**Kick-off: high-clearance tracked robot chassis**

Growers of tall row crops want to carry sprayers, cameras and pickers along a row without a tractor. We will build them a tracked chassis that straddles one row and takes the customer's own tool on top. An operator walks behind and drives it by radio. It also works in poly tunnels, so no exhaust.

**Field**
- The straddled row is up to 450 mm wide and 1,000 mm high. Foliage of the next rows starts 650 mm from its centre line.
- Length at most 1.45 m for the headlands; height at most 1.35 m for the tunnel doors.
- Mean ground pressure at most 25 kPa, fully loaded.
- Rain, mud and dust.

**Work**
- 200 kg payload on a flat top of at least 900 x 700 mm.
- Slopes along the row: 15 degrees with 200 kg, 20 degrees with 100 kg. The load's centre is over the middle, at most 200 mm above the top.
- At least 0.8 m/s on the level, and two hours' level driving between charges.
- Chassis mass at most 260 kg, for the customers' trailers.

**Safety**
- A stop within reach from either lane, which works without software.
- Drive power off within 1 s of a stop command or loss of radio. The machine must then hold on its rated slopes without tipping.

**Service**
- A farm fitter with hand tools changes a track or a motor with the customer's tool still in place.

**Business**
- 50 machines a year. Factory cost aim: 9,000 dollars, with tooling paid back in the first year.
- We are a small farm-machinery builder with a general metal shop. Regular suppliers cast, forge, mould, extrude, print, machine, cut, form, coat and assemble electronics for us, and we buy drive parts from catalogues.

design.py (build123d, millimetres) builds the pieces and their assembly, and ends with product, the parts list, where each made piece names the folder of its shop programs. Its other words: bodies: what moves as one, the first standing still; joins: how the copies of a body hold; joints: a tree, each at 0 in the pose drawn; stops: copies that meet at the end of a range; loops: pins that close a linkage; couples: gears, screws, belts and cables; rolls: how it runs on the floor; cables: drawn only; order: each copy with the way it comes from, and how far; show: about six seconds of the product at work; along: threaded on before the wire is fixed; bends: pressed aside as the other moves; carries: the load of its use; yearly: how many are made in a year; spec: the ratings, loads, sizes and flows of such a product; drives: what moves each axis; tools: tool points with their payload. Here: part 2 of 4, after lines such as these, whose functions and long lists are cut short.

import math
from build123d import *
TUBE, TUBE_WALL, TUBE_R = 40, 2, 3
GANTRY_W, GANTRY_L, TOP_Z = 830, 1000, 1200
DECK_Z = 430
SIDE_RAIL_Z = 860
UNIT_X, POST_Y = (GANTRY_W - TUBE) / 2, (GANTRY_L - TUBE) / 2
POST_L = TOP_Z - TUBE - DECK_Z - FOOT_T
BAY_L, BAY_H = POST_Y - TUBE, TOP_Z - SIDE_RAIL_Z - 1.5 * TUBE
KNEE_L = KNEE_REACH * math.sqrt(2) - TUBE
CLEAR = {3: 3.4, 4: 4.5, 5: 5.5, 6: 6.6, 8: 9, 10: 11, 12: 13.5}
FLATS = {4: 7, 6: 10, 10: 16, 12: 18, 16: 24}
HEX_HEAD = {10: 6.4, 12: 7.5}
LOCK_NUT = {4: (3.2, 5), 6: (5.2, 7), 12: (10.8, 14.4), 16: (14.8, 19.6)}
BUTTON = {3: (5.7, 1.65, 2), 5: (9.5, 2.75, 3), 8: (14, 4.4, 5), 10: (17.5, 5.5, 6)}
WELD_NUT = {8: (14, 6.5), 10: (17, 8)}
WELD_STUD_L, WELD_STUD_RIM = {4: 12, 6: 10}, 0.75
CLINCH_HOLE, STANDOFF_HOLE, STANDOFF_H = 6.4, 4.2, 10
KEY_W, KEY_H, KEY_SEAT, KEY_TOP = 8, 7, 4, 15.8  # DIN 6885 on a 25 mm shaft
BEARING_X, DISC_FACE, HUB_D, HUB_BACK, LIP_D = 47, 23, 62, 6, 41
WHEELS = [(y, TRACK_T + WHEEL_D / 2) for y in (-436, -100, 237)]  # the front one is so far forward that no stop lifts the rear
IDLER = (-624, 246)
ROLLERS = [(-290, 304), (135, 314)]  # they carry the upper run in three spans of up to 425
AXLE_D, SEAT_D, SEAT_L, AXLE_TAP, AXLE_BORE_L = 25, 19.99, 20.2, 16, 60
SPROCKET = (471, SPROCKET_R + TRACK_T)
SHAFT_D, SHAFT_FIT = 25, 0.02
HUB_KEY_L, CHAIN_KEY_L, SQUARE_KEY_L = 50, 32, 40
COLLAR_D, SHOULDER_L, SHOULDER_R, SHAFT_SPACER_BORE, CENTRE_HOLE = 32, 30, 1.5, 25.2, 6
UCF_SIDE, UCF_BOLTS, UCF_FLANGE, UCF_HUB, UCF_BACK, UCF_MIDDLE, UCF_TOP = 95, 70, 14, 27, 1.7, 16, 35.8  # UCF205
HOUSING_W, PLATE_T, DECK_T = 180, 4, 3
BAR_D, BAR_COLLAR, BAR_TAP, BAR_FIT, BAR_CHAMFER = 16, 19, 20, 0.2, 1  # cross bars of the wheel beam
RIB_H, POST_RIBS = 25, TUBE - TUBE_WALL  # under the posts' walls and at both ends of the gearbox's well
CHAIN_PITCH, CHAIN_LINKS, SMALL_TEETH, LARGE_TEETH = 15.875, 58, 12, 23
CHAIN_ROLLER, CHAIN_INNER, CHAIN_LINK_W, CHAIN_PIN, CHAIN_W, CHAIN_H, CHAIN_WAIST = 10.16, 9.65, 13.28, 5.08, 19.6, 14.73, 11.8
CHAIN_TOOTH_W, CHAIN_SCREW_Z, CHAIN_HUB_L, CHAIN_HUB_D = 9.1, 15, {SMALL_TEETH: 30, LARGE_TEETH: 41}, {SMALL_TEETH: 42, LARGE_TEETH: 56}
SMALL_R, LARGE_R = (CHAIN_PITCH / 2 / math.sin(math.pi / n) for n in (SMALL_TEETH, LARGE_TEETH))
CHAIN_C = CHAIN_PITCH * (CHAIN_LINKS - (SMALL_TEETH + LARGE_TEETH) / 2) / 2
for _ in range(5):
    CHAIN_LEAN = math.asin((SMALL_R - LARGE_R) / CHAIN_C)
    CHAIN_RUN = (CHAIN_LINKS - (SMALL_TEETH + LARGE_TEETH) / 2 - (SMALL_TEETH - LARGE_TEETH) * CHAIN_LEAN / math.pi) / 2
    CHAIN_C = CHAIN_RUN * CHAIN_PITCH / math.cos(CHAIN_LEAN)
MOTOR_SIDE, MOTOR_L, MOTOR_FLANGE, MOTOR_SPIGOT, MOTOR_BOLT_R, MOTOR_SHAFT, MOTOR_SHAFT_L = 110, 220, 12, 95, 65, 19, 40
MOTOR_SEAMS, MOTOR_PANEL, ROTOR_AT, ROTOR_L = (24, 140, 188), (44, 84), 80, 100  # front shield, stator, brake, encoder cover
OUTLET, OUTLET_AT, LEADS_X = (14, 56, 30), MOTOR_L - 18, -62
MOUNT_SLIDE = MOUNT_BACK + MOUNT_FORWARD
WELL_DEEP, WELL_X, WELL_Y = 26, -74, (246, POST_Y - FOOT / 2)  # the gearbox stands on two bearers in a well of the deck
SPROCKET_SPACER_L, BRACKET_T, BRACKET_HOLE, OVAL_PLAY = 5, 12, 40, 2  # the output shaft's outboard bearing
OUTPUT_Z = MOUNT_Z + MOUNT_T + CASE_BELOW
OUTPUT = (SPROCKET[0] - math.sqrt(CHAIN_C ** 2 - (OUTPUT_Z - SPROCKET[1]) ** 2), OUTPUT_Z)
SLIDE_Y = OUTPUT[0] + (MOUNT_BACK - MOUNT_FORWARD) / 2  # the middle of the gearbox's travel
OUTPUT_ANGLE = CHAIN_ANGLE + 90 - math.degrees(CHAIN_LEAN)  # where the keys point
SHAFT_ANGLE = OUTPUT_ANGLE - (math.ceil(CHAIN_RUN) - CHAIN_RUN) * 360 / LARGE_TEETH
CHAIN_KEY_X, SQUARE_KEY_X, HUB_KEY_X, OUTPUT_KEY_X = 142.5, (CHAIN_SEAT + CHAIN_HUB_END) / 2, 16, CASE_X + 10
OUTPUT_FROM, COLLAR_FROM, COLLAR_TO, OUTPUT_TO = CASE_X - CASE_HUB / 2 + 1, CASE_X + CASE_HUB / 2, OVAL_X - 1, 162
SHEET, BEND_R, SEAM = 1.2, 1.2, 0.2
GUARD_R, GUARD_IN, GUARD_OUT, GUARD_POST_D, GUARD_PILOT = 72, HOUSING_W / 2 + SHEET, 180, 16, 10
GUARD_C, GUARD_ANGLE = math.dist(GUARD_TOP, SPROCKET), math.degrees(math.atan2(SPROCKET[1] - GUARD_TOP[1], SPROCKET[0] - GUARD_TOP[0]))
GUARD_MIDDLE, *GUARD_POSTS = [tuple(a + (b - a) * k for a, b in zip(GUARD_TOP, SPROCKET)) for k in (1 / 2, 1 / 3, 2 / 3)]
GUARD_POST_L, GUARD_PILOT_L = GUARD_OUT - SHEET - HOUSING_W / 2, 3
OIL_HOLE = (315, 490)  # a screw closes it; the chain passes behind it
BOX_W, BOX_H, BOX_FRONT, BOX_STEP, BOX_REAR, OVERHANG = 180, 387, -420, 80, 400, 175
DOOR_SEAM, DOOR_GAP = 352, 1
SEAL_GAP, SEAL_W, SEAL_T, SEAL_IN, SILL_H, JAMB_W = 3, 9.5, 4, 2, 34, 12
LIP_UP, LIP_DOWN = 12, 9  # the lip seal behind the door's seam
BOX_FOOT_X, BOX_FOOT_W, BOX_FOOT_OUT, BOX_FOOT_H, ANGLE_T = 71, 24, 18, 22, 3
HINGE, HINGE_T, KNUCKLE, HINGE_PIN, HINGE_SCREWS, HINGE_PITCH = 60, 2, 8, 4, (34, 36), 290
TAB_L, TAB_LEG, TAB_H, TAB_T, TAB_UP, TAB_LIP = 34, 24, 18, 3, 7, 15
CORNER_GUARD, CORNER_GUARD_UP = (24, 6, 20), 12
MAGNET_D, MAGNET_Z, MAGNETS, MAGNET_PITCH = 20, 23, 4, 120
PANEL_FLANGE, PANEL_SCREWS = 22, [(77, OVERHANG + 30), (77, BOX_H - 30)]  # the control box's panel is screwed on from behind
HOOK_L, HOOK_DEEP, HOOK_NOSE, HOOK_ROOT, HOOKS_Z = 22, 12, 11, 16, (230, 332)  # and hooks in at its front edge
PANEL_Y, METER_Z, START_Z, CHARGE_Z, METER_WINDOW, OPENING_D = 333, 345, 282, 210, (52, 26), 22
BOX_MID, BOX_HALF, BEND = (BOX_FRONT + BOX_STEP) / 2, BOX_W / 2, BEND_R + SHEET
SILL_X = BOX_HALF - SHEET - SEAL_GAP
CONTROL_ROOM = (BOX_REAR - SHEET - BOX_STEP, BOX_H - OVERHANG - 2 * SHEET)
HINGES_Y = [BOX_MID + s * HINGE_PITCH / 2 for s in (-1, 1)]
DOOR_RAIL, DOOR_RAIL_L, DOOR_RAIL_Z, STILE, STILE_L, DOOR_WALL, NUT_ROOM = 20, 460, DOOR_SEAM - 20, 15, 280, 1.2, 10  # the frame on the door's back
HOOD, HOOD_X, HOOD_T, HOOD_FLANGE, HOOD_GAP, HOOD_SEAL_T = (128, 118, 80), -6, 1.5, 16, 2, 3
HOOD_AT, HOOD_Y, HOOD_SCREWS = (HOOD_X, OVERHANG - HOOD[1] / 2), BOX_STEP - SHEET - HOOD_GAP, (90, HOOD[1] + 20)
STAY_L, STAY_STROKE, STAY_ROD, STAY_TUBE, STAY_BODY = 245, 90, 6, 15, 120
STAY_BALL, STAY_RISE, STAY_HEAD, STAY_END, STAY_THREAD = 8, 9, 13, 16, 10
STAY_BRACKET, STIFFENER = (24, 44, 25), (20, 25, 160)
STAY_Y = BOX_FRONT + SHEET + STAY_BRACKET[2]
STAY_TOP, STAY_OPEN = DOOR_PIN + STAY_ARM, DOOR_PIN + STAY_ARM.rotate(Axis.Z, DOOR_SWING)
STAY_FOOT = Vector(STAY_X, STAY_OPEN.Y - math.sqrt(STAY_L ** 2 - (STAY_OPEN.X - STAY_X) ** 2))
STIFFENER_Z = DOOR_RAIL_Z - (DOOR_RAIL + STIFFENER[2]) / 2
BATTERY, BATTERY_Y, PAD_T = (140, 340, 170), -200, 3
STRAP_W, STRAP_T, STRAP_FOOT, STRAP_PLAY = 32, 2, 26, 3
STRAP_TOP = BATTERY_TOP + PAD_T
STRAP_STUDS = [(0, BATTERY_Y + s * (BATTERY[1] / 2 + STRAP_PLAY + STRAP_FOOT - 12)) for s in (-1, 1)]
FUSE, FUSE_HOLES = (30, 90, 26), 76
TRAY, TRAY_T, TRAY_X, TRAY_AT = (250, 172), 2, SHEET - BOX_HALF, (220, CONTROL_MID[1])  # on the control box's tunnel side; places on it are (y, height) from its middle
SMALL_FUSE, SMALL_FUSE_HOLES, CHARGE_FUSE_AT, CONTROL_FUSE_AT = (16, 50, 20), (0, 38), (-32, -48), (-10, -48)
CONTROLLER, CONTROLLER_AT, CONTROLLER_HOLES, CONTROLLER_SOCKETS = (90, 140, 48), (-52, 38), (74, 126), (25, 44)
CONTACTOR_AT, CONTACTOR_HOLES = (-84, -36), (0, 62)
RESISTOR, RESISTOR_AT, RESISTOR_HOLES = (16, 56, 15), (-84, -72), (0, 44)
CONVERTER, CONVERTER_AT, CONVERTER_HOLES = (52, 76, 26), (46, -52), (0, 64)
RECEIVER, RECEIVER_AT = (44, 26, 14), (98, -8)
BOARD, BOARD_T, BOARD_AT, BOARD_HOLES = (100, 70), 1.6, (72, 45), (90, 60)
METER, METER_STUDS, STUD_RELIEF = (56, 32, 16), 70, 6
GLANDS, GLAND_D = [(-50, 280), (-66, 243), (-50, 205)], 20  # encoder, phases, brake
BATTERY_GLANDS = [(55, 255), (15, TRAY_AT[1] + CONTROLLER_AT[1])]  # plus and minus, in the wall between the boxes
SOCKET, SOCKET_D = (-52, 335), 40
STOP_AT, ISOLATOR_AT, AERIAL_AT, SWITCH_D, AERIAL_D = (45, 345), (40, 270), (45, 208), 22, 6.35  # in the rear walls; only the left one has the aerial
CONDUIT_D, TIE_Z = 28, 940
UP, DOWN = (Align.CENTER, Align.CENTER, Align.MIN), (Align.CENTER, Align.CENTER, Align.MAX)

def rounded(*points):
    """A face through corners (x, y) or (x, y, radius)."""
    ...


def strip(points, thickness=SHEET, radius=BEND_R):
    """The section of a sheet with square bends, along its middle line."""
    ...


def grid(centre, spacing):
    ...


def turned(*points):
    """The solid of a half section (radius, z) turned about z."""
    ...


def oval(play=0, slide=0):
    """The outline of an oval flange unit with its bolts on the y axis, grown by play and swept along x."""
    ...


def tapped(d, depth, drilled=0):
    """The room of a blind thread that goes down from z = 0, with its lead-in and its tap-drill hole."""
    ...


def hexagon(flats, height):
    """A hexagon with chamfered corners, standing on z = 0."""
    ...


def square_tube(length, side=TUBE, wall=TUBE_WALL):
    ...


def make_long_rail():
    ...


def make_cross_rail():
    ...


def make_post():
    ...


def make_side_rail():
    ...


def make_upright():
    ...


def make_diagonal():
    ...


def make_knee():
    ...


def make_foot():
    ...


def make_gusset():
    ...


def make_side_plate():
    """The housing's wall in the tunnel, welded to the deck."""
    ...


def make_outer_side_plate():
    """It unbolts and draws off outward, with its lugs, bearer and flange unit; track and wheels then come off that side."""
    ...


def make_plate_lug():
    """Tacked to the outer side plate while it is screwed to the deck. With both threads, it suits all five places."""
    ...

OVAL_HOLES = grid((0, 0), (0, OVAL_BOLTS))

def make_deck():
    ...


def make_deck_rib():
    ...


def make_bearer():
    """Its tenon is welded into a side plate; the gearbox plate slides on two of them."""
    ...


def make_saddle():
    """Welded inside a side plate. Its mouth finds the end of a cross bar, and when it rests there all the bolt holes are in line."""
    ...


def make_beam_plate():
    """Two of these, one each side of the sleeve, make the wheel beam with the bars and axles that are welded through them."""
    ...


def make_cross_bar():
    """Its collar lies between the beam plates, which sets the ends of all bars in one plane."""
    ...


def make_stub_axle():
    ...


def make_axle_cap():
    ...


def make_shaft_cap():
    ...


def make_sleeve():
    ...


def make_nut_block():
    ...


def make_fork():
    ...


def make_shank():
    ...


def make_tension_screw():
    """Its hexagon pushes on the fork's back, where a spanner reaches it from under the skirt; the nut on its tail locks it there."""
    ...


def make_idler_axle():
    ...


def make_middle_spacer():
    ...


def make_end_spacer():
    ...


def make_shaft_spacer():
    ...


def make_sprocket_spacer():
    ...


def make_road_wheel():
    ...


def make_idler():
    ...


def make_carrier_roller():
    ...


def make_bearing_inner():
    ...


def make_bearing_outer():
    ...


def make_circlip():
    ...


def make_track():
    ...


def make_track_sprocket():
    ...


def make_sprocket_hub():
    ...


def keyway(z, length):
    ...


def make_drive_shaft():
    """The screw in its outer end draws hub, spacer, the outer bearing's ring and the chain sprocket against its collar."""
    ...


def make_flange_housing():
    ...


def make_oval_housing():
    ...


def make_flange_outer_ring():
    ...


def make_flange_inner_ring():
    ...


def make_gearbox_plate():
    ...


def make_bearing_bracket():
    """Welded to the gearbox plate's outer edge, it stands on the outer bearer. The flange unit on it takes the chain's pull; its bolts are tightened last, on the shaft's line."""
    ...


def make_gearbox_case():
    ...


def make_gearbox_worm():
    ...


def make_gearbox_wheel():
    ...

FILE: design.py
def make_motor_stator():
    half = MOTOR_SIDE / 2
    with BuildPart() as motor:
        with BuildSketch():
            RectangleRounded(MOTOR_SIDE, MOTOR_SIDE, 8)
            with PolarLocations(MOTOR_BOLT_R, 4, 45):
                Circle(CLEAR[8] / 2, mode=Mode.SUBTRACT)
        extrude(amount=-MOTOR_FLANGE)
        with BuildSketch(Plane.XY.offset(-MOTOR_FLANGE)):
            Rectangle(MOTOR_SIDE - 1, MOTOR_SIDE - 1)
            with GridLocations(MOTOR_SIDE, MOTOR_SIDE, 2, 2):
                RectangleRounded(34, 34, 8, mode=Mode.SUBTRACT)
        extrude(amount=MOTOR_FLANGE - MOTOR_L)
        with Locations(*[Rot(Z=a) * Pos(half - 0.5, 0, -sum(MOTOR_SEAMS[:2]) / 2) for a in (0, 90, 180, 270)]):
            Box(2, *MOTOR_PANEL, mode=Mode.SUBTRACT)  # a sunk panel in each side of the case
        with Locations(*[Rot(Z=a) * Pos(half - 0.5, 0, -z) for a in (0, 90, 180, 270) for z in MOTOR_SEAMS]):
            Box(1.6, MOTOR_SIDE, 1, mode=Mode.SUBTRACT)
        with Locations((1 - half - OUTLET[0] / 2, 0, -OUTLET_AT)):
            Box(*OUTLET)  # keyed sockets of the three leads
        Cylinder(MOTOR_SPIGOT / 2 - 0.01, 3, align=UP)
        with Locations((0, 0, -ROTOR_AT)):
            Cylinder(57 / 2, ROTOR_L + 0.2, mode=Mode.SUBTRACT)
        with Locations((0, 0, 3)):
            Cylinder(MOTOR_SHAFT / 2 + 0.05, MOTOR_L - 10, align=DOWN, mode=Mode.SUBTRACT)
    return motor.part


def make_motor_rotor():
    with BuildPart() as rotor:
        with Locations((0, 0, MOTOR_SHAFT_L)):
            Cylinder(MOTOR_SHAFT / 2 - 0.005, MOTOR_SHAFT_L + MOTOR_L - 15, align=DOWN)
        chamfer(rotor.edges().group_by(Axis.Z)[-1], 0.8)
        with Locations((0, 0, -ROTOR_AT)):
            Cylinder(56 / 2, ROTOR_L)
        with BuildSketch(Plane.YZ):
            with Locations((0, 22)):
                SlotOverall(28, 6, rotation=90)  # key, DIN 6885
        extrude(amount=12)
    return rotor.part


def make_output_shaft():
    r, collar = (SHAFT_D - SHAFT_FIT) / 2, COLLAR_D / 2
    with BuildPart() as shaft:
        add(turned((0, OUTPUT_FROM), (r - 1, OUTPUT_FROM), (r, OUTPUT_FROM + 1), (r, COLLAR_FROM, SHOULDER_R), (collar, COLLAR_FROM), (collar, COLLAR_TO), (r, COLLAR_TO, SHOULDER_R),
                   (r, OUTPUT_TO - 1), (r - 1, OUTPUT_TO), (CENTRE_HOLE / 2, OUTPUT_TO), (0, OUTPUT_TO - CENTRE_HOLE / 2)))
        add([keyway(OUTPUT_KEY_X, HUB_KEY_L), keyway(CHAIN_KEY_X, CHAIN_KEY_L)], mode=Mode.SUBTRACT)
        with Locations(Pos(Z=OUTPUT_FROM) * Rot(X=180)):
            add(tapped(10, BAR_TAP), mode=Mode.SUBTRACT)
    return shaft.part


def chain_sprocket(teeth):
    """ISO 606 sprocket for 10B-1 with a hub toward +z; a tooth gap and the keyway point along +x."""
    p, half = CHAIN_PITCH / 2 / math.sin(math.pi / teeth), CHAIN_TOOTH_W / 2
    tip, seat, hub, end = p + 3.4, 0.505 * CHAIN_ROLLER, CHAIN_HUB_D[teeth] / 2, CHAIN_HUB_L[teeth] - half
    with BuildPart(mode=Mode.PRIVATE) as sprocket:
        add(turned((SHAFT_D / 2, -half), (tip - 8, -half), (tip, 2 - half), (tip, half - 2), (tip - 8, half), (hub, half), (hub, end), (SHAFT_D / 2, end)))
        with BuildSketch():
            with PolarLocations(p, teeth):
                add(rounded((-2 * seat, 0, seat), (3 * seat, -5 * seat / math.sqrt(3)), (3 * seat, 5 * seat / math.sqrt(3))))
        extrude(amount=half, both=True, mode=Mode.SUBTRACT)
        Box(KEY_TOP, KEY_W, 3 * end, align=(Align.MIN, Align.CENTER, Align.CENTER), mode=Mode.SUBTRACT)
        with Locations((0, 0, CHAIN_SCREW_Z)):
            Cylinder(6 / 2, 2 * hub, rotation=(0, 90, 0), align=UP, mode=Mode.SUBTRACT)  # set screw on the key
    return sprocket.part


def make_small_sprocket():
    return chain_sprocket(SMALL_TEETH)


def make_large_sprocket():
    return chain_sprocket(LARGE_TEETH)


def chain_links():
    """The middle of each link, clockwise from the small sprocket at the origin; the large one is at x = CHAIN_C."""
    a, lean, wrap, pins = CHAIN_LEAN, math.degrees(CHAIN_LEAN), LARGE_TEETH * (0.5 - CHAIN_LEAN / math.pi), []
    for s in range(CHAIN_LINKS):
        if s < CHAIN_RUN:
            pins.append(Vector(math.sin(a), math.cos(a)) * SMALL_R + Vector(math.cos(a), -math.sin(a)) * s * CHAIN_PITCH)
        elif s < CHAIN_RUN + wrap:
            pins.append(Vector(CHAIN_C, 0) + Vector(0, LARGE_R).rotate(Axis.Z, -lean - (s - CHAIN_RUN) * 360 / LARGE_TEETH))
        elif s < 2 * CHAIN_RUN + wrap:
            pins.append(Vector(CHAIN_C + LARGE_R * math.sin(a), -LARGE_R * math.cos(a)) - Vector(math.cos(a), math.sin(a)) * (s - CHAIN_RUN - wrap) * CHAIN_PITCH)
        else:
            pins.append(Vector(0, -SMALL_R).rotate(Axis.Z, lean - (s - 2 * CHAIN_RUN - wrap) * 360 / SMALL_TEETH))
    return [Location((p + q) / 2, (0, 0, math.degrees(math.atan2(q.Y - p.Y, q.X - p.X)))) for p, q in zip(pins, pins[1:] + pins[:1])]


def chain_link(inside, outside, pin, pin_l, bore=0):
    with BuildPart(mode=Mode.PRIVATE) as link:
        with BuildSketch(Plane.XY.offset(inside / 2), Plane.XY.offset(-outside / 2)):
            SlotCenterToCenter(CHAIN_PITCH, CHAIN_H)
            with GridLocations(0, CHAIN_WAIST + CHAIN_PITCH, 1, 2):
                Circle(CHAIN_PITCH / 2, mode=Mode.SUBTRACT)
        extrude(amount=(outside - inside) / 2)
        with GridLocations(CHAIN_PITCH, 0, 2, 1):
            Cylinder(pin / 2, pin_l)
            if bore:
                Hole(bore / 2)
    return link.part.solid()


def make_chain():
    links = chain_link(CHAIN_INNER, CHAIN_LINK_W, CHAIN_ROLLER, CHAIN_INNER, CHAIN_PIN + 0.1), chain_link(CHAIN_LINK_W + 0.1, CHAIN_LINK_W + 3.3, CHAIN_PIN, CHAIN_W)
    return Part(Compound([links[k % 2].moved(place) for k, place in enumerate(chain_links())]).wrapped)


def on_guard(at):
    """A place (y, z) as the guard's sheets have it, with x along the guard."""
    return (Vector(at) - Vector(GUARD_MIDDLE)).rotate(Axis.Z, -GUARD_ANGLE)


def make_guard_face():
    with BuildPart() as face:
        with BuildSketch():
            SlotCenterToCenter(GUARD_C, 2 * GUARD_R)
            with GridLocations(GUARD_C / 3, 0, 2, 1):
                Circle(CLEAR[8] / 2, mode=Mode.SUBTRACT)
            with Locations(on_guard(OIL_HOLE)):
                Circle(CLINCH_HOLE / 2, mode=Mode.SUBTRACT)
        extrude(amount=SHEET)
    return face.part


def make_guard_back():
    with BuildPart() as back:
        with BuildSketch():
            SlotCenterToCenter(GUARD_C, 2 * GUARD_R)
            with GridLocations(GUARD_C / 3, 0, 2, 1):
                Circle(GUARD_POST_D / 2 + 6, mode=Mode.SUBTRACT)  # clears the post's weld
            with Locations(Pos(on_guard((SLIDE_Y, OUTPUT_Z))) * Rot(Z=-GUARD_ANGLE)):
                add(oval(OVAL_PLAY, MOUNT_SLIDE), mode=Mode.SUBTRACT)
            with Locations((GUARD_C / 2, 0)):
                RectangleRounded(UCF_SIDE + 1, UCF_SIDE + 1, 13, rotation=-GUARD_ANGLE, mode=Mode.SUBTRACT)  # the flange unit locates it
            RectangleRounded(GUARD_C / 3 - 40, 2 * GUARD_R - 30, 10, mode=Mode.SUBTRACT)  # the side plate closes this part
        extrude(amount=SHEET)
    return back.part


def make_shutter():
    """Clamped under the oval flange unit, it slides with the gearbox and keeps fingers out of the opening in the guard's back."""
    with BuildPart() as shutter:
        with BuildSketch():
            add(oval(OVAL_PLAY, 2 * MOUNT_SLIDE))
            Circle(BRACKET_HOLE / 2, mode=Mode.SUBTRACT)
            with Locations(*OVAL_HOLES):
                Circle(CLEAR[12] / 2, mode=Mode.SUBTRACT)
        extrude(amount=SHEET)
    return shutter.part


def make_guard_rim():
    with BuildPart() as rim:
        with BuildSketch():
            SlotCenterToCenter(GUARD_C, 2 * GUARD_R)
            SlotCenterToCenter(GUARD_C, 2 * (GUARD_R - SHEET), mode=Mode.SUBTRACT)
            Rectangle(SEAM, 2 * GUARD_R, align=(Align.CENTER, Align.MIN), mode=Mode.SUBTRACT)  # welded seam on the rear side
        extrude(amount=GUARD_OUT - SHEET - GUARD_IN)
    return rim.part


def make_guard_post():
    top, low, r, pilot = GUARD_POST_L, -GUARD_PILOT_L, GUARD_POST_D / 2, GUARD_PILOT / 2
    with BuildPart() as post:
        add(turned((0, low), (pilot - 0.5, low), (pilot, low + 0.5), (pilot, 0), (r, 0), (r, top - 0.5), (r - 0.5, top), (0, top)))
        with Locations((0, 0, top)):
            add(tapped(8, AXLE_TAP), mode=Mode.SUBTRACT)
    return post.part


# ---------------------------------------------------------------- boxes

def make_battery_box():
    """Folded from its tunnel side, with a sill for the door's seal; the corners are welded and ground."""
    t, inner, length = SHEET / 2, SHEET / 2 - BOX_HALF, BOX_STEP - BOX_FRONT
    wing, strip_z = BEND + 0.5 - BOX_HALF, DOOR_SEAM + DOOR_GAP
    roof, floor = [(BOX_HALF - t, BOX_H - t), (BOX_HALF - t, strip_z)], [(SILL_X - t, t), (SILL_X - t, SILL_H)]
    gap = SHEET + SEAM
    with BuildPart() as box:
        with BuildSketch(Plane.XZ.offset(BEND - BOX_STEP)):
            add(strip([(wing, BOX_H - t), (inner, BOX_H - t), (inner, t), (wing, t)]))
        extrude(amount=length - 2 * BEND)
        with BuildSketch(Plane.XZ.offset(-BOX_STEP)):  # roof and floor reach over the end walls
            add([strip([(wing, BOX_H - t), *roof]), strip([(wing, t), *floor])])
        extrude(amount=length)
        with BuildSketch(Plane.XY.offset(BEND)):
            add(strip([(wing, BOX_FRONT + t), (inner, BOX_FRONT + t), (inner, BOX_STEP - t), (wing, BOX_STEP - t)]))
        extrude(amount=BOX_H - 2 * BEND)
        with BuildSketch(Plane.XZ.offset(-BOX_STEP), Plane.XZ.offset(-BOX_FRONT - SHEET)):
            add(rounded((wing, gap), (SILL_X - gap, gap, BEND_R), (SILL_X - gap, SILL_H + SEAM), (SILL_X, SILL_H + SEAM), (SILL_X, strip_z + 1), (BOX_HALF - gap, strip_z + 1),
                        (BOX_HALF - gap, BOX_H - gap, BEND_R), (wing, BOX_H - gap)))
        extrude(amount=SHEET)
        with BuildSketch(Plane.XZ.offset(-BOX_STEP)):
            with Locations(*BATTERY_GLANDS):
                Circle(GLAND_D / 2 + 0.15)
            with Locations(HOOD_AT):
                RectangleRounded(*HOOD[:2], 3)
                with GridLocations(*HOOD_SCREWS, 2, 2):
                    Circle(CLINCH_HOLE / 2)
        extrude(amount=SHEET, mode=Mode.SUBTRACT)
        with BuildSketch(Plane.YZ.offset(BOX_HALF)):
            with Locations(*hinge_holes(1)):
                Circle(CLINCH_HOLE / 2)
        extrude(amount=-SHEET, mode=Mode.SUBTRACT)
    return box.part


def hood_rim(inside):
    """What the hood's flange and its seal share, from so far outside the opening."""
    with BuildSketch(mode=Mode.PRIVATE) as rim:
        RectangleRounded(*[size + 2 * HOOD_FLANGE for size in HOOD[:2]], 4)
        Rectangle(*[size + 2 * inside for size in HOOD[:2]], mode=Mode.SUBTRACT)
        with GridLocations(*HOOD_SCREWS, 2, 2):
            Circle(CLEAR[5] / 2, mode=Mode.SUBTRACT)
    return rim.sketch


def make_motor_hood():
    """A tray with its flange on z = 0, that keeps the weather out of the battery box; its corners are welded."""
    (wide, high, deep), t, root = HOOD, HOOD_T / 2, 2 * HOOD_T + 0.5
    with BuildPart() as hood:
        with BuildSketch():
            add(hood_rim(root))
            for a, b in grid((0, 0), (2, 2)):
                with Locations((a * (wide / 2 + root), b * (high / 2 + root))):
                    Rectangle(4 * HOOD_FLANGE, SEAM, rotation=45 * a * b, mode=Mode.SUBTRACT)  # mitres
        extrude(amount=HOOD_T)
        for plane, half, length in ((Plane.XZ, wide / 2, high), (Plane.YZ, high / 2, wide)):
            wall, knee = half + t, deep + HOOD_T - root
            with BuildSketch(plane):
                add(strip([(-wall, knee), (-wall, deep + t), (wall, deep + t), (wall, knee)], HOOD_T, HOOD_T))
            extrude(amount=length / 2 - HOOD_T, both=True)
            with BuildSketch(plane):
                add([strip([(e * wall, knee), (e * wall, t), (e * (half + root), t)], HOOD_T, HOOD_T) for e in (-1, 1)])
            extrude(amount=length / 2 - SEAM, both=True)
    return hood.part


def make_hood_seal():
    with BuildPart() as seal:
        with BuildSketch():
            add(hood_rim(0))
        extrude(amount=HOOD_SEAL_T)  # its free thickness
    return seal.part


def make_jamb():
    """Welded inside an end wall, flush with the sill, for the door's seal to lie on."""
    with BuildPart() as jamb:
        with BuildSketch():
            Rectangle(JAMB_W, DOOR_SEAM - SILL_H)
        extrude(amount=SHEET)
    return jamb.part


def make_box_foot():
    """Welded to an end wall, which is at y = 0."""
    t, r = ANGLE_T / 2, BOX_FOOT_W / 2
    with BuildPart() as foot:
        with BuildSketch(Plane.YZ):
            add(strip([(t, BOX_FOOT_H), (t, t), (BOX_FOOT_OUT, t)], ANGLE_T, ANGLE_T))
        extrude(amount=r, both=True)
        with Locations((0, BOX_FOOT_OUT)):
            Cylinder(r, ANGLE_T, align=UP)
            Hole(CLEAR[8] / 2)
    return foot.part


def hinge_holes(leaf):
    """(y, height) of the screws in the upper (1) or lower (-1) leaves."""
    return [p for y in HINGES_Y for p in grid((y, DOOR_SEAM + leaf * HINGE_SCREWS[1] / 2), (HINGE_SCREWS[0], 0))]


DOOR_RAIL_HOLES = [(y - BOX_MID, z - DOOR_RAIL_Z) for y, z in hinge_holes(-1)]


def make_battery_box_left():
    with BuildPart() as box:
        add(make_battery_box())
        mirror(about=Plane.YZ, mode=Mode.REPLACE)
    return box.part


def make_control_box():
    """Tunnel side, roof and rear wall, open toward the battery box; the panel closes its outer side, under the roof's edge. The seams are welded and ground."""
    t, inner, edge = SHEET / 2, SHEET / 2 - BOX_HALF, BOX_HALF - BEND
    wing, gap, roof = BEND + 0.5 - BOX_HALF, SHEET + SEAM, BOX_H - SHEET / 2
    rear = Plane.XZ.offset(-BOX_REAR)
    with BuildPart() as box:
        with BuildSketch(Plane.XZ.offset(-BOX_STEP)):
            add(strip([(BOX_HALF, roof), (inner, roof), (inner, OVERHANG)]))
        extrude(amount=BOX_STEP - BOX_REAR + BEND)
        with BuildSketch(Plane.XY.offset(OVERHANG)):
            add(strip([(wing, BOX_REAR - t), (inner, BOX_REAR - t), (inner, BOX_STEP)]))
        extrude(amount=BOX_H - OVERHANG - BEND)
        with BuildSketch(rear):  # the roof reaches over the rear wall
            add(strip([(wing, roof), (BOX_HALF, roof)]))
        extrude(amount=BEND)
        with BuildSketch(rear):
            add(rounded((wing, OVERHANG), (edge, OVERHANG), (edge, BOX_H - gap), (wing, BOX_H - gap)))
            for places, d in ((GLANDS, GLAND_D + 0.3), ([SOCKET], SOCKET_D + 0.3), ([STOP_AT, ISOLATOR_AT], SWITCH_D + 0.3), (PANEL_SCREWS, CLINCH_HOLE)):
                with Locations(*places):
                    Circle(d / 2, mode=Mode.SUBTRACT)
        extrude(amount=SHEET)
    return box.part


def make_control_box_left():
    with BuildPart() as box:
        add(make_control_box())
        with BuildSketch(Plane.XZ.offset(-BOX_REAR)):
            with Locations(AERIAL_AT):
                Circle(AERIAL_D / 2 + 0.15)
        extrude(amount=SHEET, mode=Mode.SUBTRACT)
        mirror(about=Plane.YZ, mode=Mode.REPLACE)
    return box.part


def make_meter_panel():
    """The control box's cover: it is pushed forward until its hooks catch, and its flange is screwed to the rear wall."""
    outer, rear = BOX_HALF - SHEET / 2, BOX_REAR + SHEET / 2
    with BuildPart() as panel:
        with BuildSketch(Plane.XY.offset(OVERHANG)):
            add(strip([(outer, BOX_STEP + DOOR_GAP / 2), (outer, rear), (BOX_HALF - PANEL_FLANGE, rear)]))
        extrude(amount=BOX_H - OVERHANG - SHEET - DOOR_GAP / 2)
        with BuildSketch(Plane.YZ.offset(BOX_HALF)):
            with Locations((PANEL_Y, METER_Z)):
                RectangleRounded(*METER_WINDOW, 1)
            with Locations((PANEL_Y, START_Z), (PANEL_Y, CHARGE_Z)):
                Circle(OPENING_D / 2 + 0.15)
        extrude(amount=-SHEET, mode=Mode.SUBTRACT)
        with BuildSketch(Plane.XZ.offset(-BOX_REAR)):
            with Locations(*PANEL_SCREWS):
                Circle(CLEAR[5] / 2)
        extrude(amount=-SHEET, mode=Mode.SUBTRACT)
    return panel.part


def make_side_panel():
    with BuildPart() as panel:
        add(make_meter_panel())
        mirror(about=Plane.YZ, mode=Mode.REPLACE)
    return panel.part


def make_panel_frame():
    """Welded inside the control box's open side, for the panel's seal to lie on; its long flange is the box's floor."""
    (long, high), deep, t = CONTROL_ROOM, SILL_X + BOX_HALF - 2 * SHEET, SHEET / 2
    with BuildPart() as frame:
        with BuildSketch(Plane.YZ):
            add(strip([(high / 2, t), (-high / 2 - t, t), (-high / 2 - t, -deep)]))
        extrude(amount=long / 2, both=True)
        chamfer(frame.edges().group_by(Axis.Z)[0].filter_by(Axis.Y), BEND_R)
        with BuildSketch():
            RectangleRounded(long - 2 * JAMB_W, high - 2 * JAMB_W, 2)
        extrude(amount=SHEET, mode=Mode.SUBTRACT)
    return frame.part


def make_panel_seal():
    with BuildPart() as seal:
        with BuildSketch():
            RectangleRounded(*[size - JAMB_W + SEAL_W for size in CONTROL_ROOM], 4)
            RectangleRounded(*[size - JAMB_W - SEAL_W for size in CONTROL_ROOM], 1, mode=Mode.SUBTRACT)
        extrude(amount=SEAL_T)  # its free thickness
    return seal.part


def make_panel_hook():
    """Welded on edge to the panel's back, which is at y = 0; the ramp of its nose rides behind the frame and draws the panel onto the seal."""
    catch = SEAL_GAP + SHEET
    with BuildPart() as hook:
        with BuildSketch():
            add(rounded((0, 0), (HOOK_L, 0), (HOOK_L, -HOOK_DEEP, 6), (-HOOK_NOSE, -HOOK_DEEP, 2), (-HOOK_NOSE, -catch - 2), (4 - HOOK_NOSE, -catch), (0, -catch, 1)))
        extrude(amount=ANGLE_T)
    return hook.part


def make_door():
    half, top = (BOX_STEP - BOX_FRONT - DOOR_GAP) / 2, DOOR_SEAM - DOOR_GAP
    with BuildPart() as door:
        with BuildSketch():
            add(rounded((-half, DOOR_GAP, 2), (half, DOOR_GAP, 2), (half, top, 1), (-half, top, 1)))
            with Locations(*[(y - BOX_MID, z) for y, z in hinge_holes(-1)]):
                Circle(CLINCH_HOLE / 2, mode=Mode.SUBTRACT)
        extrude(amount=SHEET)
    return door.part


def make_door_rail():
    """A tube along the hinge line, over the hinges' nuts. It takes the gas spring's torque from the stiffener to both stiles, so that the sheet isn't twisted."""
    with BuildPart() as rail:
        add(square_tube(DOOR_RAIL_L, DOOR_RAIL, DOOR_WALL))
        with Locations(*DOOR_RAIL_HOLES):
            Cylinder(NUT_ROOM / 2, DOOR_RAIL, align=UP, mode=Mode.SUBTRACT)
    return rail.part


def make_door_stile():
    return square_tube(STILE_L, STILE, DOOR_WALL)

def make_door_stiffener():
    """An angle on the door's back, which is at x = 0, welded to the rail; with a hole at each end for the gas spring, it suits both doors."""
    (flange, web, length), t = STIFFENER, ANGLE_T / 2
    with BuildPart() as angle:
        with BuildSketch():
            add(strip([(-web, -t), (-t, -t), (-t, flange - ANGLE_T)], ANGLE_T, ANGLE_T))
        extrude(amount=length / 2, both=True)
        with BuildSketch(Plane.XZ):
            with Locations(*grid((STAY_TOP.X - BOX_HALF + SHEET, 0), (0, 2 * (STAY_TOP.Y - STIFFENER_Z)))):
                Circle(CLEAR[6] / 2)
        extrude(amount=ANGLE_T, mode=Mode.SUBTRACT)
    return angle.part


def make_spring_bracket():
    (wide, span, high), t = STAY_BRACKET, ANGLE_T / 2
    with BuildPart() as bracket:
        with BuildSketch(Plane.YZ):
            add(strip([(t - span / 2, -high), (t - span / 2, -t), (span / 2 - t, -t), (span / 2 - t, -high)], ANGLE_T, ANGLE_T))
        extrude(amount=wide / 2, both=True)
        Hole(CLEAR[6] / 2)
    return bracket.part


def stay_end(start, diameter, length):
    """A ball socket over the origin, and what is screwed into it along x."""
    with BuildPart(mode=Mode.PRIVATE) as end:
        with Locations((0, 0, STAY_RISE - 0.3 * STAY_BALL)):
            Cylinder(STAY_HEAD / 2, STAY_BALL, align=UP)
        fillet(end.edges().group_by(Axis.Z)[-1], 1.2)
        with Locations(Pos(Z=STAY_RISE) * Rot(Y=90 * start)):
            Cylinder(STAY_BALL / 2, STAY_END, align=UP)
            with Locations((0, 0, STAY_END)):
                Cylinder(diameter / 2, length, align=UP)
            Sphere(STAY_BALL / 2 + 0.1, mode=Mode.SUBTRACT)
    return end.part


def make_gas_spring_tube():
    with BuildPart() as tube:
        add(stay_end(-1, STAY_TUBE, STAY_BODY))
        with Locations(Pos(-STAY_END - STAY_BODY, 0, STAY_RISE) * Rot(Y=90)):
            Cylinder(STAY_ROD / 2 + 0.1, STAY_BODY - 6, align=UP, mode=Mode.SUBTRACT)
            with Locations((0, 0, 18)):
                Cylinder(STAY_TUBE / 2 - 1, STAY_BODY - 24, align=UP, mode=Mode.SUBTRACT)
    return tube.part


def make_gas_spring_rod():
    reach = STAY_L - STAY_END - STAY_BODY + 18  # fully out, its piston meets the rod's guide
    with BuildPart() as rod:
        add(stay_end(1, STAY_ROD, reach - STAY_END))
        with Locations(Pos(reach, 0, STAY_RISE) * Rot(Y=90)):
            Cylinder(STAY_TUBE / 2 - 1.1, STAY_BODY - 24 - STAY_STROKE, align=UP)
    return rod.part


def make_ball_stud():
    with BuildPart() as stud:
        add([threaded(6, STAY_THREAD), hexagon(STAY_BALL, 0.35 * STAY_RISE)])
        Cylinder(0.27 * STAY_BALL, STAY_RISE, align=UP)
        with Locations((0, 0, STAY_RISE)):
            Sphere(STAY_BALL / 2)
    return stud.part


def make_door_seal():
    """Squeezed to the magnets' height when the door is shut."""
    half, top, low = (BOX_STEP - BOX_FRONT - DOOR_GAP - SEAL_W) / 2 - SEAL_IN, DOOR_SEAM - LIP_DOWN, DOOR_GAP + 2 + SEAL_W / 2
    with BuildPart() as seal:
        with BuildSketch():
            add(strip([(-half, top), (-half, low), (half, low), (half, top)], SEAL_W, 1))
        extrude(amount=-SEAL_T)  # its free thickness
    return seal.part


def make_lip_seal():
    with BuildPart() as seal:
        with BuildSketch(Plane.YZ):
            add(rounded((LIP_UP, 0), (0, 0), (2 - LIP_DOWN, 0.6, 2), (-LIP_DOWN, 0), (-LIP_DOWN, -SEAL_GAP), (LIP_UP, -SEAL_GAP)))  # the door presses its bead flat
        extrude(amount=(BOX_STEP - BOX_FRONT) / 2 - SHEET, both=True)
    return seal.part


def make_corner_tab():
    """Hooks over the door's edge at a lower corner and wraps it, clear of the box's foot."""
    play, nib, slot = ANGLE_T + 1, DOOR_GAP / 2 + SEAL_IN - 0.3, SHEET + 0.3
    leg, lip = play + TAB_T, play + TAB_T + TAB_LIP
    pull = [(-lip, TAB_T, 1), (-lip, -2, 1), (-leg, -2, 2)]  # a finger fits behind this lip
    claw = [(-play, 0.6 - SHEET - SEAL_GAP), (nib, 0.6 - SHEET - SEAL_GAP), (nib, -slot), (DOOR_GAP / 2, -slot), (DOOR_GAP / 2, 0)]
    with BuildPart() as tab:
        with BuildSketch():
            add(rounded((TAB_L, 0), (TAB_L, TAB_T, 1), *pull, (-leg, -TAB_LEG), (-play - TAB_T / 2, -TAB_LEG), (-play, 4 - TAB_LEG), *claw))
        extrude(amount=TAB_H / 2, both=True)
    return tab.part


def make_corner_guard():
    """Wraps the battery box's rear corner in the tunnel."""
    (long, short, high), t = CORNER_GUARD, TAB_T
    with BuildPart() as guard:
        with BuildSketch():
            add(rounded((long, 0), (long, t, 1), (-t, t, t), (-t, -short, 1), (0, -short), (0, 0)))
        extrude(amount=high / 2, both=True)
    return guard.part


def hinge_leaf(side, knuckles):
    """One leaf of a butt hinge, on z = 0 with the pin along y."""
    step = HINGE / 5
    with BuildPart(mode=Mode.PRIVATE) as leaf:
        with BuildSketch():
            add(rounded((side * (KNUCKLE / 2 + 0.3), -HINGE / 2), (side * HINGE / 2, -HINGE / 2, 3), (side * HINGE / 2, HINGE / 2, 3), (side * (KNUCKLE / 2 + 0.3), HINGE / 2)))
            with Locations(*[(side * KNUCKLE / 2, (k - 2) * step) for k in knuckles]):
                Rectangle(KNUCKLE, step - 0.2)
            with Locations(*grid((side * HINGE_SCREWS[1] / 2, 0), (0, HINGE_SCREWS[0]))):
                Circle(CLEAR[5] / 2, mode=Mode.SUBTRACT)
        extrude(amount=HINGE_T)
        with Locations(*[Pos(0, (k - 2) * step, KNUCKLE / 2 + 0.01) * Rot(X=90) for k in knuckles]):
            Cylinder(KNUCKLE / 2, step - 0.2)
    return leaf.part


def make_fixed_leaf():
    with BuildPart() as leaf:
        add(hinge_leaf(-1, (0, 2, 4)))
        with Locations(Pos(Z=KNUCKLE / 2) * Rot(X=90)):
            Cylinder(HINGE_PIN / 2, HINGE)
    return leaf.part


def make_moving_leaf():
    with BuildPart() as leaf:
        add(hinge_leaf(1, (1, 3)))
        with Locations(Pos(Z=KNUCKLE / 2) * Rot(X=90)):
            Cylinder(HINGE_PIN / 2 + 0.04, HINGE, mode=Mode.SUBTRACT)
    return leaf.part


# ---------------------------------------------------------------- electrics

def make_battery():
    with BuildPart() as battery:
        Box(*BATTERY, align=UP)
        fillet(battery.edges(), 5)
        with Locations(*grid((0, BATTERY[1] / 2 - 30), (100, 0))):
            with Locations((0, 0, BATTERY[2])):
                Cylinder(10, 12, align=UP)  # terminals under their boots
    return battery.part


def make_battery_pad():
    with BuildPart() as pad:
        with BuildSketch():
            RectangleRounded(*BATTERY[:2], 5)
        extrude(amount=PAD_T + 1)  # the strap squeezes it by 1
    return pad.part


def make_strap_pad():
    with BuildPart() as pad:
        with BuildSketch():
            RectangleRounded(STRAP_W, BATTERY[1] - 20, 5)
        extrude(amount=PAD_T + 1)
    return pad.part


def make_battery_strap():
    t, leg = STRAP_T / 2, BATTERY[1] / 2 + STRAP_PLAY + STRAP_T / 2
    toe, low, high = leg - t + STRAP_FOOT, SHEET + t, STRAP_TOP + t
    with BuildPart() as strap:
        with BuildSketch(Plane.YZ):
            add(strip([(-toe, low), (-leg, low), (-leg, high), (leg, high), (leg, low), (toe, low)], STRAP_T, STRAP_T))
        extrude(amount=STRAP_W / 2, both=True)
        with Locations(*[(x, y - BATTERY_Y) for x, y in STRAP_STUDS]):
            Cylinder(8 / 2, 10, mode=Mode.SUBTRACT)  # clears the weld stud's rim
        with Locations(*[(x, y, high) for x, y in grid((0, 0), (0, FUSE_HOLES))]):
            Cylinder(4 / 2, STRAP_T, mode=Mode.SUBTRACT)
    return strap.part


def footed(size, holes, foot_t=3):
    """A unit on a flat foot with holes for M4, and its body between them."""
    with BuildPart(mode=Mode.PRIVATE) as unit:
        with BuildSketch():
            RectangleRounded(*size[:2], 4)
            with Locations(*grid((0, 0), holes)):
                Circle(CLEAR[4] / 2, mode=Mode.SUBTRACT)
        extrude(amount=foot_t)
        with BuildSketch():
            RectangleRounded(size[0] - 2, holes[1] - 16, 3)
        extrude(amount=size[2])
    return unit.part


def make_fuse():
    return footed(FUSE, (0, FUSE_HOLES))


def make_small_fuse():
    return footed(SMALL_FUSE, SMALL_FUSE_HOLES)


def make_resistor():
    return footed(RESISTOR, RESISTOR_HOLES)


def make_controller():
    with BuildPart() as controller:
        add(footed(CONTROLLER, CONTROLLER_HOLES))
        with Locations((0, 0, CONTROLLER[2])):
            with GridLocations(12, 0, 7, 1):
                Box(7, CONTROLLER[1] - 80, 16, mode=Mode.SUBTRACT)  # fins
            with GridLocations(CONTROLLER_SOCKETS[0], 2 * CONTROLLER_SOCKETS[1], 3, 2):
                Box(20, 16, 8, align=UP)  # keyed sockets
    return controller.part


def make_converter():
    with BuildPart() as converter:
        add(footed(CONVERTER, CONVERTER_HOLES))
        with Locations(*[(x, 0, CONVERTER[2]) for x in (-16, -8, 0, 8, 16)]):
            Box(4, CONVERTER[1], 8, mode=Mode.SUBTRACT)
    return converter.part


def make_contactor():
    with BuildPart() as contactor:
        add(footed((44, 76, 12), CONTACTOR_HOLES))
        Cylinder(20, 58, align=UP)
        with Locations((0, -11, 58), (0, 11, 58)):
            Cylinder(7, 10, align=UP)  # main terminals under their boots
    return contactor.part


def make_receiver():
    with BuildPart() as receiver:
        Box(*RECEIVER, align=UP)
        fillet(receiver.edges().filter_by(Axis.Z), 3)
    return receiver.part


WALL_STUDS = grid(CONTROLLER_AT, CONTROLLER_HOLES[::-1]) + grid(CONVERTER_AT, CONVERTER_HOLES[::-1])
TRAY_STUDS = grid(CONTACTOR_AT, CONTACTOR_HOLES[::-1]) + grid(RESISTOR_AT, RESISTOR_HOLES[::-1]) + grid(CHARGE_FUSE_AT, SMALL_FUSE_HOLES) + grid(CONTROL_FUSE_AT, SMALL_FUSE_HOLES)
STANDOFFS = grid(BOARD_AT, BOARD_HOLES)


def make_drive_tray():
    """Controller and converter clamp it to the box's bare wall, on heat-conducting paste, and it spreads their heat over that wall. Turned over, it suits the other box."""
    with BuildPart() as tray:
        with BuildSketch():
            RectangleRounded(*TRAY, 4)
            for places, d in ((WALL_STUDS, STUD_RELIEF), (TRAY_STUDS, 4), (STANDOFFS, STANDOFF_HOLE)):
                with Locations(*places):
                    Circle(d / 2, mode=Mode.SUBTRACT)
        extrude(amount=TRAY_T)
    return tray.part


def make_logic_board():
    with BuildPart() as board:
        with BuildSketch():
            Rectangle(*BOARD)
            with Locations(*grid((0, 0), BOARD_HOLES)):
                Circle(3.2 / 2, mode=Mode.SUBTRACT)
        extrude(amount=BOARD_T)
    return board.part


def make_meter():
    """Its sealed face stands in the panel's window, and its ears on two studs behind it; z = 0 is the panel's back."""
    with BuildPart() as meter:
        Box(*METER, align=DOWN)
        Box(METER_STUDS + 12, 14, 3, align=DOWN)
        with GridLocations(METER_STUDS, 0, 2, 1):
            CounterBoreHole(CLEAR[4] / 2, STUD_RELIEF / 2, 1.2)
        with BuildSketch():
            RectangleRounded(METER_WINDOW[0] - 0.6, METER_WINDOW[1] - 0.6, 1)
        extrude(amount=SHEET / 2)
    return meter.part


def make_start_button():
    r = OPENING_D / 2
    return turned((0, -24), (r - 3, -24), (r - 3, -14), (r, -14), (r, 0), (r + 1.5, 0), (r + 1, 1), (r - 2, 1), (r - 2, 0), (0, 0))


def make_charging_socket():
    """XLR: the charger's plug, 19 across, is pushed in and pulled out by its body."""
    r = OPENING_D / 2
    with BuildPart() as socket:
        add(turned((0, -24), (r - 1, -24), (r - 1, -14), (r, -14), (r, 0), (r + 1.5, 0), (r + 1, 1), (9.6, 1), (9.6, -12), (7.8, -12), (7.8, -3), (0, -3)))
        with PolarLocations(4, 3):
            Cylinder(1.25, 12, align=DOWN, mode=Mode.SUBTRACT)  # its live contacts are sunk
    return socket.part


def make_panel_nut(d, flats, height):
    with BuildPart() as nut:
        add(hexagon(flats, height))
        Hole(d / 2)
    return nut.part


def make_gland():
    with BuildPart() as gland:
        add(hexagon(24, 6))
        add(turned((0, -9), (GLAND_D / 2, -9), (GLAND_D / 2, 8), (11.5, 8), (11.5, 24, 4), (0, 24)))
        with Locations((0, 0, 8)):
            add(hexagon(24, 10))
        Hole(13 / 2)
    return gland.part


def make_harness_socket():
    r = SOCKET_D / 2
    with BuildPart() as socket:
        add(turned((0, -22), (r - 1, -22), (r - 1, -12), (r, -12), (r, 0), (r + 4, 0), (r + 4, 4), (r, 4), (r, 18), (r - 3, 18), (r - 3, 4), (0, 4)))
        with Locations((r - 3, 0, 4)):
            Box(3, 4, 14, align=UP)  # key
    return socket.part


def make_harness_plug():
    """An angled plug with its coupling ring; the conduit leaves along +x."""
    r = SOCKET_D / 2
    with BuildPart() as plug:
        add(turned((r, 6), (r + 4, 6), (r + 4, 24), (r, 24), (r, 64, 8), (0, 64), (0, 18.5), (r, 18.5)))
        with Locations((0, 0, 44)):
            Cylinder(CONDUIT_D / 2 + 3, 32, rotation=(0, 90, 0), align=UP)
    return plug.part


def make_stop_body():
    r = SWITCH_D / 2
    with BuildPart() as body:
        add(turned((0, -47), (r - 1, -47), (r - 1, -13), (r, -13), (r, 0), (14.75, 0), (14.75, 11, 1.2), (9.15, 11), (9.15, 4.2), (0, 4.2)))
        with Locations((0, 0, -47)):
            Box(2 * r - 1, 6, 20, align=UP)  # terminals of its two contacts
    return body.part


def make_stop_head():
    return turned((0, 9.2), (9, 9.2), (9, 20), (20, 20, 1.5), (20, 39, 9.5), (0, 39))


def make_isolator_body():
    r = SWITCH_D / 2
    with BuildPart() as body:
        add(turned((0, -38), (25, -38, 3), (25, -SHEET), (r, -SHEET), (r, 14), (4.05, 14), (4.05, -4), (0, -4)))
        with Locations((-13, 0, -38), (13, 0, -38)):
            Cylinder(7, 12, align=DOWN)  # terminals under their boots
        Cylinder(7.1, 3.2, mode=Mode.SUBTRACT)  # the key's pin turns here
        Box(3.2, 14.2, 14, align=UP, mode=Mode.SUBTRACT)  # and comes out here, when it is off
    return body.part


def make_isolator_key():
    with BuildPart() as key:
        add(turned((0, -3.9), (4, -3.9), (4, 14.1), (9, 14.1), (9, 22), (0, 22)))
        with BuildSketch(Plane.XY.offset(18)):
            SlotOverall(50, 9)
        extrude(amount=16)
        Cylinder(1.5, 13.6, rotation=(0, 90, 0))
    return key.part


def make_aerial():
    return turned((0, -9), (AERIAL_D / 2, -9), (AERIAL_D / 2, 0), (6, 0), (6, 14), (4.5, 16), (4, 50, 3), (0, 50))


def make_cable_tie(head_angle):
    """Round a square tube and the conduit on its -x side."""
    half, out, t = TUBE / 2, TUBE / 2 + CONDUIT_D + 1, 1.3
    with BuildPart() as tie:
        with BuildSketch():
            loop = rounded((half, -half, TUBE_R), (half, half, TUBE_R), (-half, half, TUBE_R), (-out, 11, 11), (-out, -11, 11), (-half, -half, TUBE_R))
            add(offset(loop, t, mode=Mode.PRIVATE))
            with Locations(Rot(Z=head_angle) * Pos(half + 0.5, half - 7)):
                Rectangle(5.6, 8, align=(Align.MIN, Align.CENTER))
                Rectangle(13, t, align=(Align.MIN, Align.CENTER))
            add(loop, mode=Mode.SUBTRACT)
        extrude(amount=4.8 / 2, both=True)
    return tie.part


# ---------------------------------------------------------------- standard parts

def threaded(d, length):
    lead = min(0.6, 0.12 * d)
    return turned((0, 0), (0, -length), (d / 2 - lead, -length), (d / 2, lead - length), (d / 2, 0))


def hex_socket(flats, top, depth):
    with BuildPart(mode=Mode.PRIVATE) as room:
        with BuildSketch(Plane.XY.offset(top)):
            RegularPolygon(flats / 2, 6, major_radius=False)
        extrude(amount=-depth)
    return room.part


def make_hex_bolt(d, length):
    with BuildPart() as bolt:
        add([threaded(d, length), hexagon(FLATS[d], HEX_HEAD[d])])
    return bolt.part


def make_cap_screw(length):
    with BuildPart() as screw:
        add([threaded(8, length), turned((0, 0), (6.5, 0), (6.5, 7.2), (5.8, 8), (0, 8))])
        add(hex_socket(6, 8, 4.4), mode=Mode.SUBTRACT)
    return screw.part


def make_button_screw(d, length):
    head, high, key = BUTTON[d]
    with BuildPart() as screw:
        with BuildSketch(Plane.XZ):
            with BuildLine():
                Polyline((0.35 * d, high), (0, high), (0, 0), (head / 2, 0), (head / 2, 0.15 * high))
                RadiusArc((head / 2, 0.15 * high), (0.35 * d, high), -0.55 * head)
            make_face()
        revolve(axis=Axis.Z)
        add(threaded(d, length))
        add(hex_socket(key, high, 0.6 * high), mode=Mode.SUBTRACT)
    return screw.part


def make_countersunk_screw():
    with BuildPart() as screw:
        add([threaded(8, 20), turned((0, 0), (8.95, 0), (4, -4.95), (0, -4.95))])
        add(hex_socket(5, 0, 3.5), mode=Mode.SUBTRACT)
    return screw.part


def make_set_screw(d, length):
    with BuildPart() as screw:
        add(threaded(d, length))
        add(hex_socket(d / 2, 0, 0.4 * length), mode=Mode.SUBTRACT)
    return screw.part


def make_lock_nut(d):
    low, high = LOCK_NUT[d]
    with BuildPart() as nut:
        add([hexagon(FLATS[d], low), turned((0, low), (0.47 * FLATS[d], low), (0.4 * FLATS[d], high), (0, high))])
        Hole(d / 2)
    return nut.part


def make_washer(bore, outside, thickness):
    return turned((bore / 2, 0), (outside / 2, 0), (outside / 2, thickness), (bore / 2, thickness))


def make_weld_nut(d):
    side, high = WELD_NUT[d]
    with BuildPart() as nut:
        Box(side, side, high, align=UP)
        chamfer(nut.edges().filter_by(Axis.Z), 1.5)
        Hole(d / 2)
    return nut.part


def make_clinch_nut():
    return turned((2.5, -0.9), (CLINCH_HOLE / 2, -0.9), (CLINCH_HOLE / 2, 0), (4.35, 0), (4.35, 2), (2.5, 2))


def make_clinch_stud():
    return turned((0, 0), (2, 0), (2, 11.5), (1.5, 12), (0, 12))


def make_weld_stud(d):
    r, rim, length = d / 2, d / 2 + WELD_STUD_RIM, WELD_STUD_L[d]
    return turned((0, 0), (rim, 0), (rim, 1), (r, 1), (r, length - 0.5), (r - 0.5, length), (0, length))


def make_key(length):
    with BuildPart() as key:
        with BuildSketch():
            SlotOverall(length, KEY_W)
        extrude(amount=KEY_H)
        chamfer(key.edges().group_by(Axis.Z)[0] + key.edges().group_by(Axis.Z)[-1], 0.3)
    return key.part


def make_square_key():
    with BuildPart() as key:
        Box(SQUARE_KEY_L, KEY_W, KEY_H, align=UP)
        chamfer(key.edges().filter_by(Axis.X), 0.3)
    return key.part


def make_magnet():
    return turned((0, 0), (MAGNET_D / 2, 0), (MAGNET_D / 2, SEAL_GAP), (0, SEAL_GAP))


# ---------------------------------------------------------------- places

SIDES = BOTH = (1, -1)  # right, left; outward, inward


def point(side, x, y, z):
    return [side * (UNIT_X + x), y, z]


def across(side, x, at, out=1, angle=0):
    """At (y, z) in a unit, z pointing outward (1) or inward (-1), and x turned up from +y by angle."""
    a = math.radians(angle)
    return Plane(point(side, x, *at), (0, math.cos(a), math.sin(a)), (side * out, 0, 0)).location


def upright(side, x, thickness, at=(0, 0), angle=0):
    """For a plate drawn in (y, z) that lies between x and x + thickness."""
    return across(side, x if side > 0 else x + thickness, at, side, angle)


def along(side, x, y, z, way=1, x_dir=(1, 0, 0)):
    return Plane(point(side, x, y, z), x_dir, (0, way, 0)).location


def level(side, x, y, z, way=1):
    return Plane(point(side, x, y, z), (1, 0, 0), (0, 0, way)).location


def on_shaft(side, x, at, angle, radius):
    """On a shaft's keyway: z radial, x along the shaft."""
    return across(side, x, at, 1, angle) * Pos(X=radius) * Rot(Y=90)


def on_tray(side, at, z=0, angle=0):
    return across(side, TRAY_X + z, (TRAY_AT[0] + at[0], DECK_Z + TRAY_AT[1] + at[1]), 1, angle)


def on_panel(side, at, x=0, out=1):
    return across(side, BOX_HALF + x, (at[0], DECK_Z + at[1]), out, 90 - 90 * side * out)


def on_rear(side, at, y=0, way=1):
    return along(side, at[0], BOX_REAR + y, DECK_Z + at[1], way, (0, 0, 1))


def on_stay(side, at, y=0, way=1):
    """On a ball stud's seat, x along the gas spring from the box to the door."""
    line = STAY_TOP - STAY_FOOT
    return along(side, at.X, STAY_Y + y, DECK_Z + at.Y, way, (side * line.X, 0, line.Y))


def on_door(side, x=0):
    return Plane(point(side, BOX_HALF + x, BOX_MID, DECK_Z), (0, side, 0), (side, 0, 0)).location


def on_hinge(side, y):
    return Plane(point(side, BOX_HALF, y, DECK_Z + DOOR_SEAM), (0, 0, -1), (side, 0, 0)).location


def discs(stations, x=0):
    return [across(s, out * (BEARING_X + x), at, out) for s in SIDES for at in stations for out in BOTH]


STATIONS = [*WHEELS, *ROLLERS, IDLER]
FEET = [(s, e * POST_Y) for s in SIDES for e in (-1, 1)]
FRAMES_Y = (-POST_Y, 0, POST_Y)
RIBS_Y = [y + e * POST_RIBS / 2 for y in (-POST_Y, POST_Y) for e in (-1, 1)] + [WELL_Y[0] - DECK_T / 2, WELL_Y[1] + DECK_T / 2]
UCF_HOLES = grid(SPROCKET, (UCF_BOLTS, UCF_BOLTS))
METER_HOLES = grid((PANEL_Y, METER_Z), (METER_STUDS, 0))
RAIL_TIES = (-130, 130)

if __name__ == "__main__":
    long_rail, cross_rail, post, side_rail, short_post = make_long_rail(), make_cross_rail(), make_post(), make_side_rail(), make_upright()
    diagonal, knee, foot, gusset = make_diagonal(), make_knee(), make_foot(), make_gusset()
    side_plate, deck, beam, bar, axle = make_side_plate(), make_deck(), make_beam_plate(), make_cross_bar(), make_stub_axle()
    sleeve, block, fork, shank, tension_screw = make_sleeve(), make_nut_block(), make_fork(), make_shank(), make_tension_screw()
    idler_axle, middle_spacer, end_spacer = make_idler_axle(), make_middle_spacer(), make_end_spacer()
    wheel, idler, roller, inner_ring, outer_ring, circlip = make_road_wheel(), make_idler(), make_carrier_roller(), make_bearing_inner(), make_bearing_outer(), make_circlip()
    track, sprocket, hub, drive_shaft = make_track(), make_track_sprocket(), make_sprocket_hub(), make_drive_shaft()
    flange, flange_outer, flange_inner = make_flange_housing(), make_flange_outer_ring(), make_flange_inner_ring()
    case, worm, worm_wheel, stator, rotor, output_shaft = make_gearbox_case(), make_gearbox_worm(), make_gearbox_wheel(), make_motor_stator(), make_motor_rotor(), make_output_shaft()
    small, large, chain, grub_screw = make_small_sprocket(), make_large_sprocket(), make_chain(), make_set_screw(6, 6)
    guard_face, guard_rim, guard_post, shutter = make_guard_face(), make_guard_rim(), make_guard_post(), make_shutter()
    door, seal, tab, fixed_leaf, moving_leaf, magnet = make_door(), make_door_seal(), make_corner_tab(), make_fixed_leaf(), make_moving_leaf(), make_magnet()
    stiffener, spring_bracket, spring_tube, spring_rod, ball_stud = make_door_stiffener(), make_spring_bracket(), make_gas_spring_tube(), make_gas_spring_rod(), make_ball_stud()
    jamb, box_foot, small_fuse, strap_stud, strap_nut, flange_washer = make_jamb(), make_box_foot(), make_small_fuse(), make_weld_stud(6), make_lock_nut(6), make_washer(10.5, 20, 2)
    battery, pad, strap, fuse, lip_seal = make_battery(), make_battery_pad(), make_battery_strap(), make_fuse(), make_lip_seal()
    gland, socket, plug, post_tie, rail_tie = make_gland(), make_harness_socket(), make_harness_plug(), make_cable_tie(0), make_cable_tie(-90)
    gland_nut, socket_nut, standoff = make_panel_nut(GLAND_D, 24, 5), make_panel_nut(SOCKET_D, 46, 5), make_washer(3, STANDOFF_HOLE, STANDOFF_H)
    frame_bolt, flange_bolt, bearer, saddle, shaft_spacer = make_hex_bolt(10, 20), make_hex_bolt(10, 30), make_bearer(), make_saddle(), make_shaft_spacer()
    panel_frame, panel_seal, panel_hook, corner_guard, square_key = make_panel_frame(), make_panel_seal(), make_panel_hook(), make_corner_guard(), make_square_key()
    tray, controller, contactor, resistor, converter, board = make_drive_tray(), make_controller(), make_contactor(), make_resistor(), make_converter(), make_logic_board()
    meter, start_button, charging_socket, switch_nut = make_meter(), make_start_button(), make_charging_socket(), make_panel_nut(SWITCH_D, 26, 6)
    stop_body, stop_head, isolator_body, isolator_key = make_stop_body(), make_stop_head(), make_isolator_body(), make_isolator_key()
    mount_screw, motor_screw, guard_screw, sunk_screw = make_cap_screw(20), make_cap_screw(25), make_cap_screw(12), make_countersunk_screw()
    foot_screw, button_screw, hinge_screw, small_screw = make_button_screw(10, 20), make_button_screw(8, 16), make_button_screw(5, 6), make_button_screw(3, 6)
    hub_set_screw, chain_set_screw, long_key, short_key = make_set_screw(8, 10), make_set_screw(6, 8), make_key(HUB_KEY_L), make_key(CHAIN_KEY_L)
    idler_nut, tension_nut, stud_nut, large_nut, small_nut = make_lock_nut(16), make_lock_nut(12), make_lock_nut(4), make_weld_nut(10), make_weld_nut(8)
    idler_washer, tension_washer, mount_washer = make_washer(17, 30, 3), make_washer(13, 24, 2.5), make_washer(8.4, 16, 1.6)
    axle_cap, shaft_cap, rib, guard_back, strap_pad = make_axle_cap(), make_shaft_cap(), make_deck_rib(), make_guard_back(), make_strap_pad()
    clinch_nut, clinch_stud, weld_stud = make_clinch_nut(), make_clinch_stud(), make_weld_stud(4)
    outer_plate, plate_lug, gearbox_plate, bracket, sprocket_spacer = make_outer_side_plate(), make_plate_lug(), make_gearbox_plate(), make_bearing_bracket(), make_sprocket_spacer()
    oval_housing, oval_bolt, door_rail, stile = make_oval_housing(), make_hex_bolt(12, 30), make_door_rail(), make_door_stile()
    hood, hood_seal, hood_screw = make_motor_hood(), make_hood_seal(), make_button_screw(5, 8)
    bay_z, knee_in, key_floor = SIDE_RAIL_Z + (TUBE + BAY_H) / 2, KNEE_L / 2 / math.sqrt(2), SHAFT_D / 2 - KEY_SEAT
    shafts = [(OUTPUT, OUTPUT_ANGLE), (SPROCKET, SHAFT_ANGLE)]

    assembly = Compound(children=[
        *[Pos(s * UNIT_X, 0, TOP_Z - TUBE / 2) * Rot(Z=90) * long_rail for s in SIDES],  # Long rail
        *[Pos(0, y, TOP_Z - TUBE / 2) * cross_rail for y in FRAMES_Y],  # Cross rail
        *[Pos(s * UNIT_X, y, TOP_Z - TUBE - POST_L / 2) * Rot(Y=90) * post for s, y in FEET],  # Post
        *[Pos(s * UNIT_X, 0, SIDE_RAIL_Z) * Rot(Z=90) * side_rail for s in SIDES],  # Side rail
        *[Pos(s * UNIT_X, 0, bay_z) * Rot(Y=90) * short_post for s in SIDES],  # Upright
        *[Plane((s * UNIT_X, y / 2, bay_z), (0, math.copysign(BAY_L, y), BAY_H), (math.copysign(1, y), 0, 0)).location * diagonal for s, y in FEET],  # Diagonal
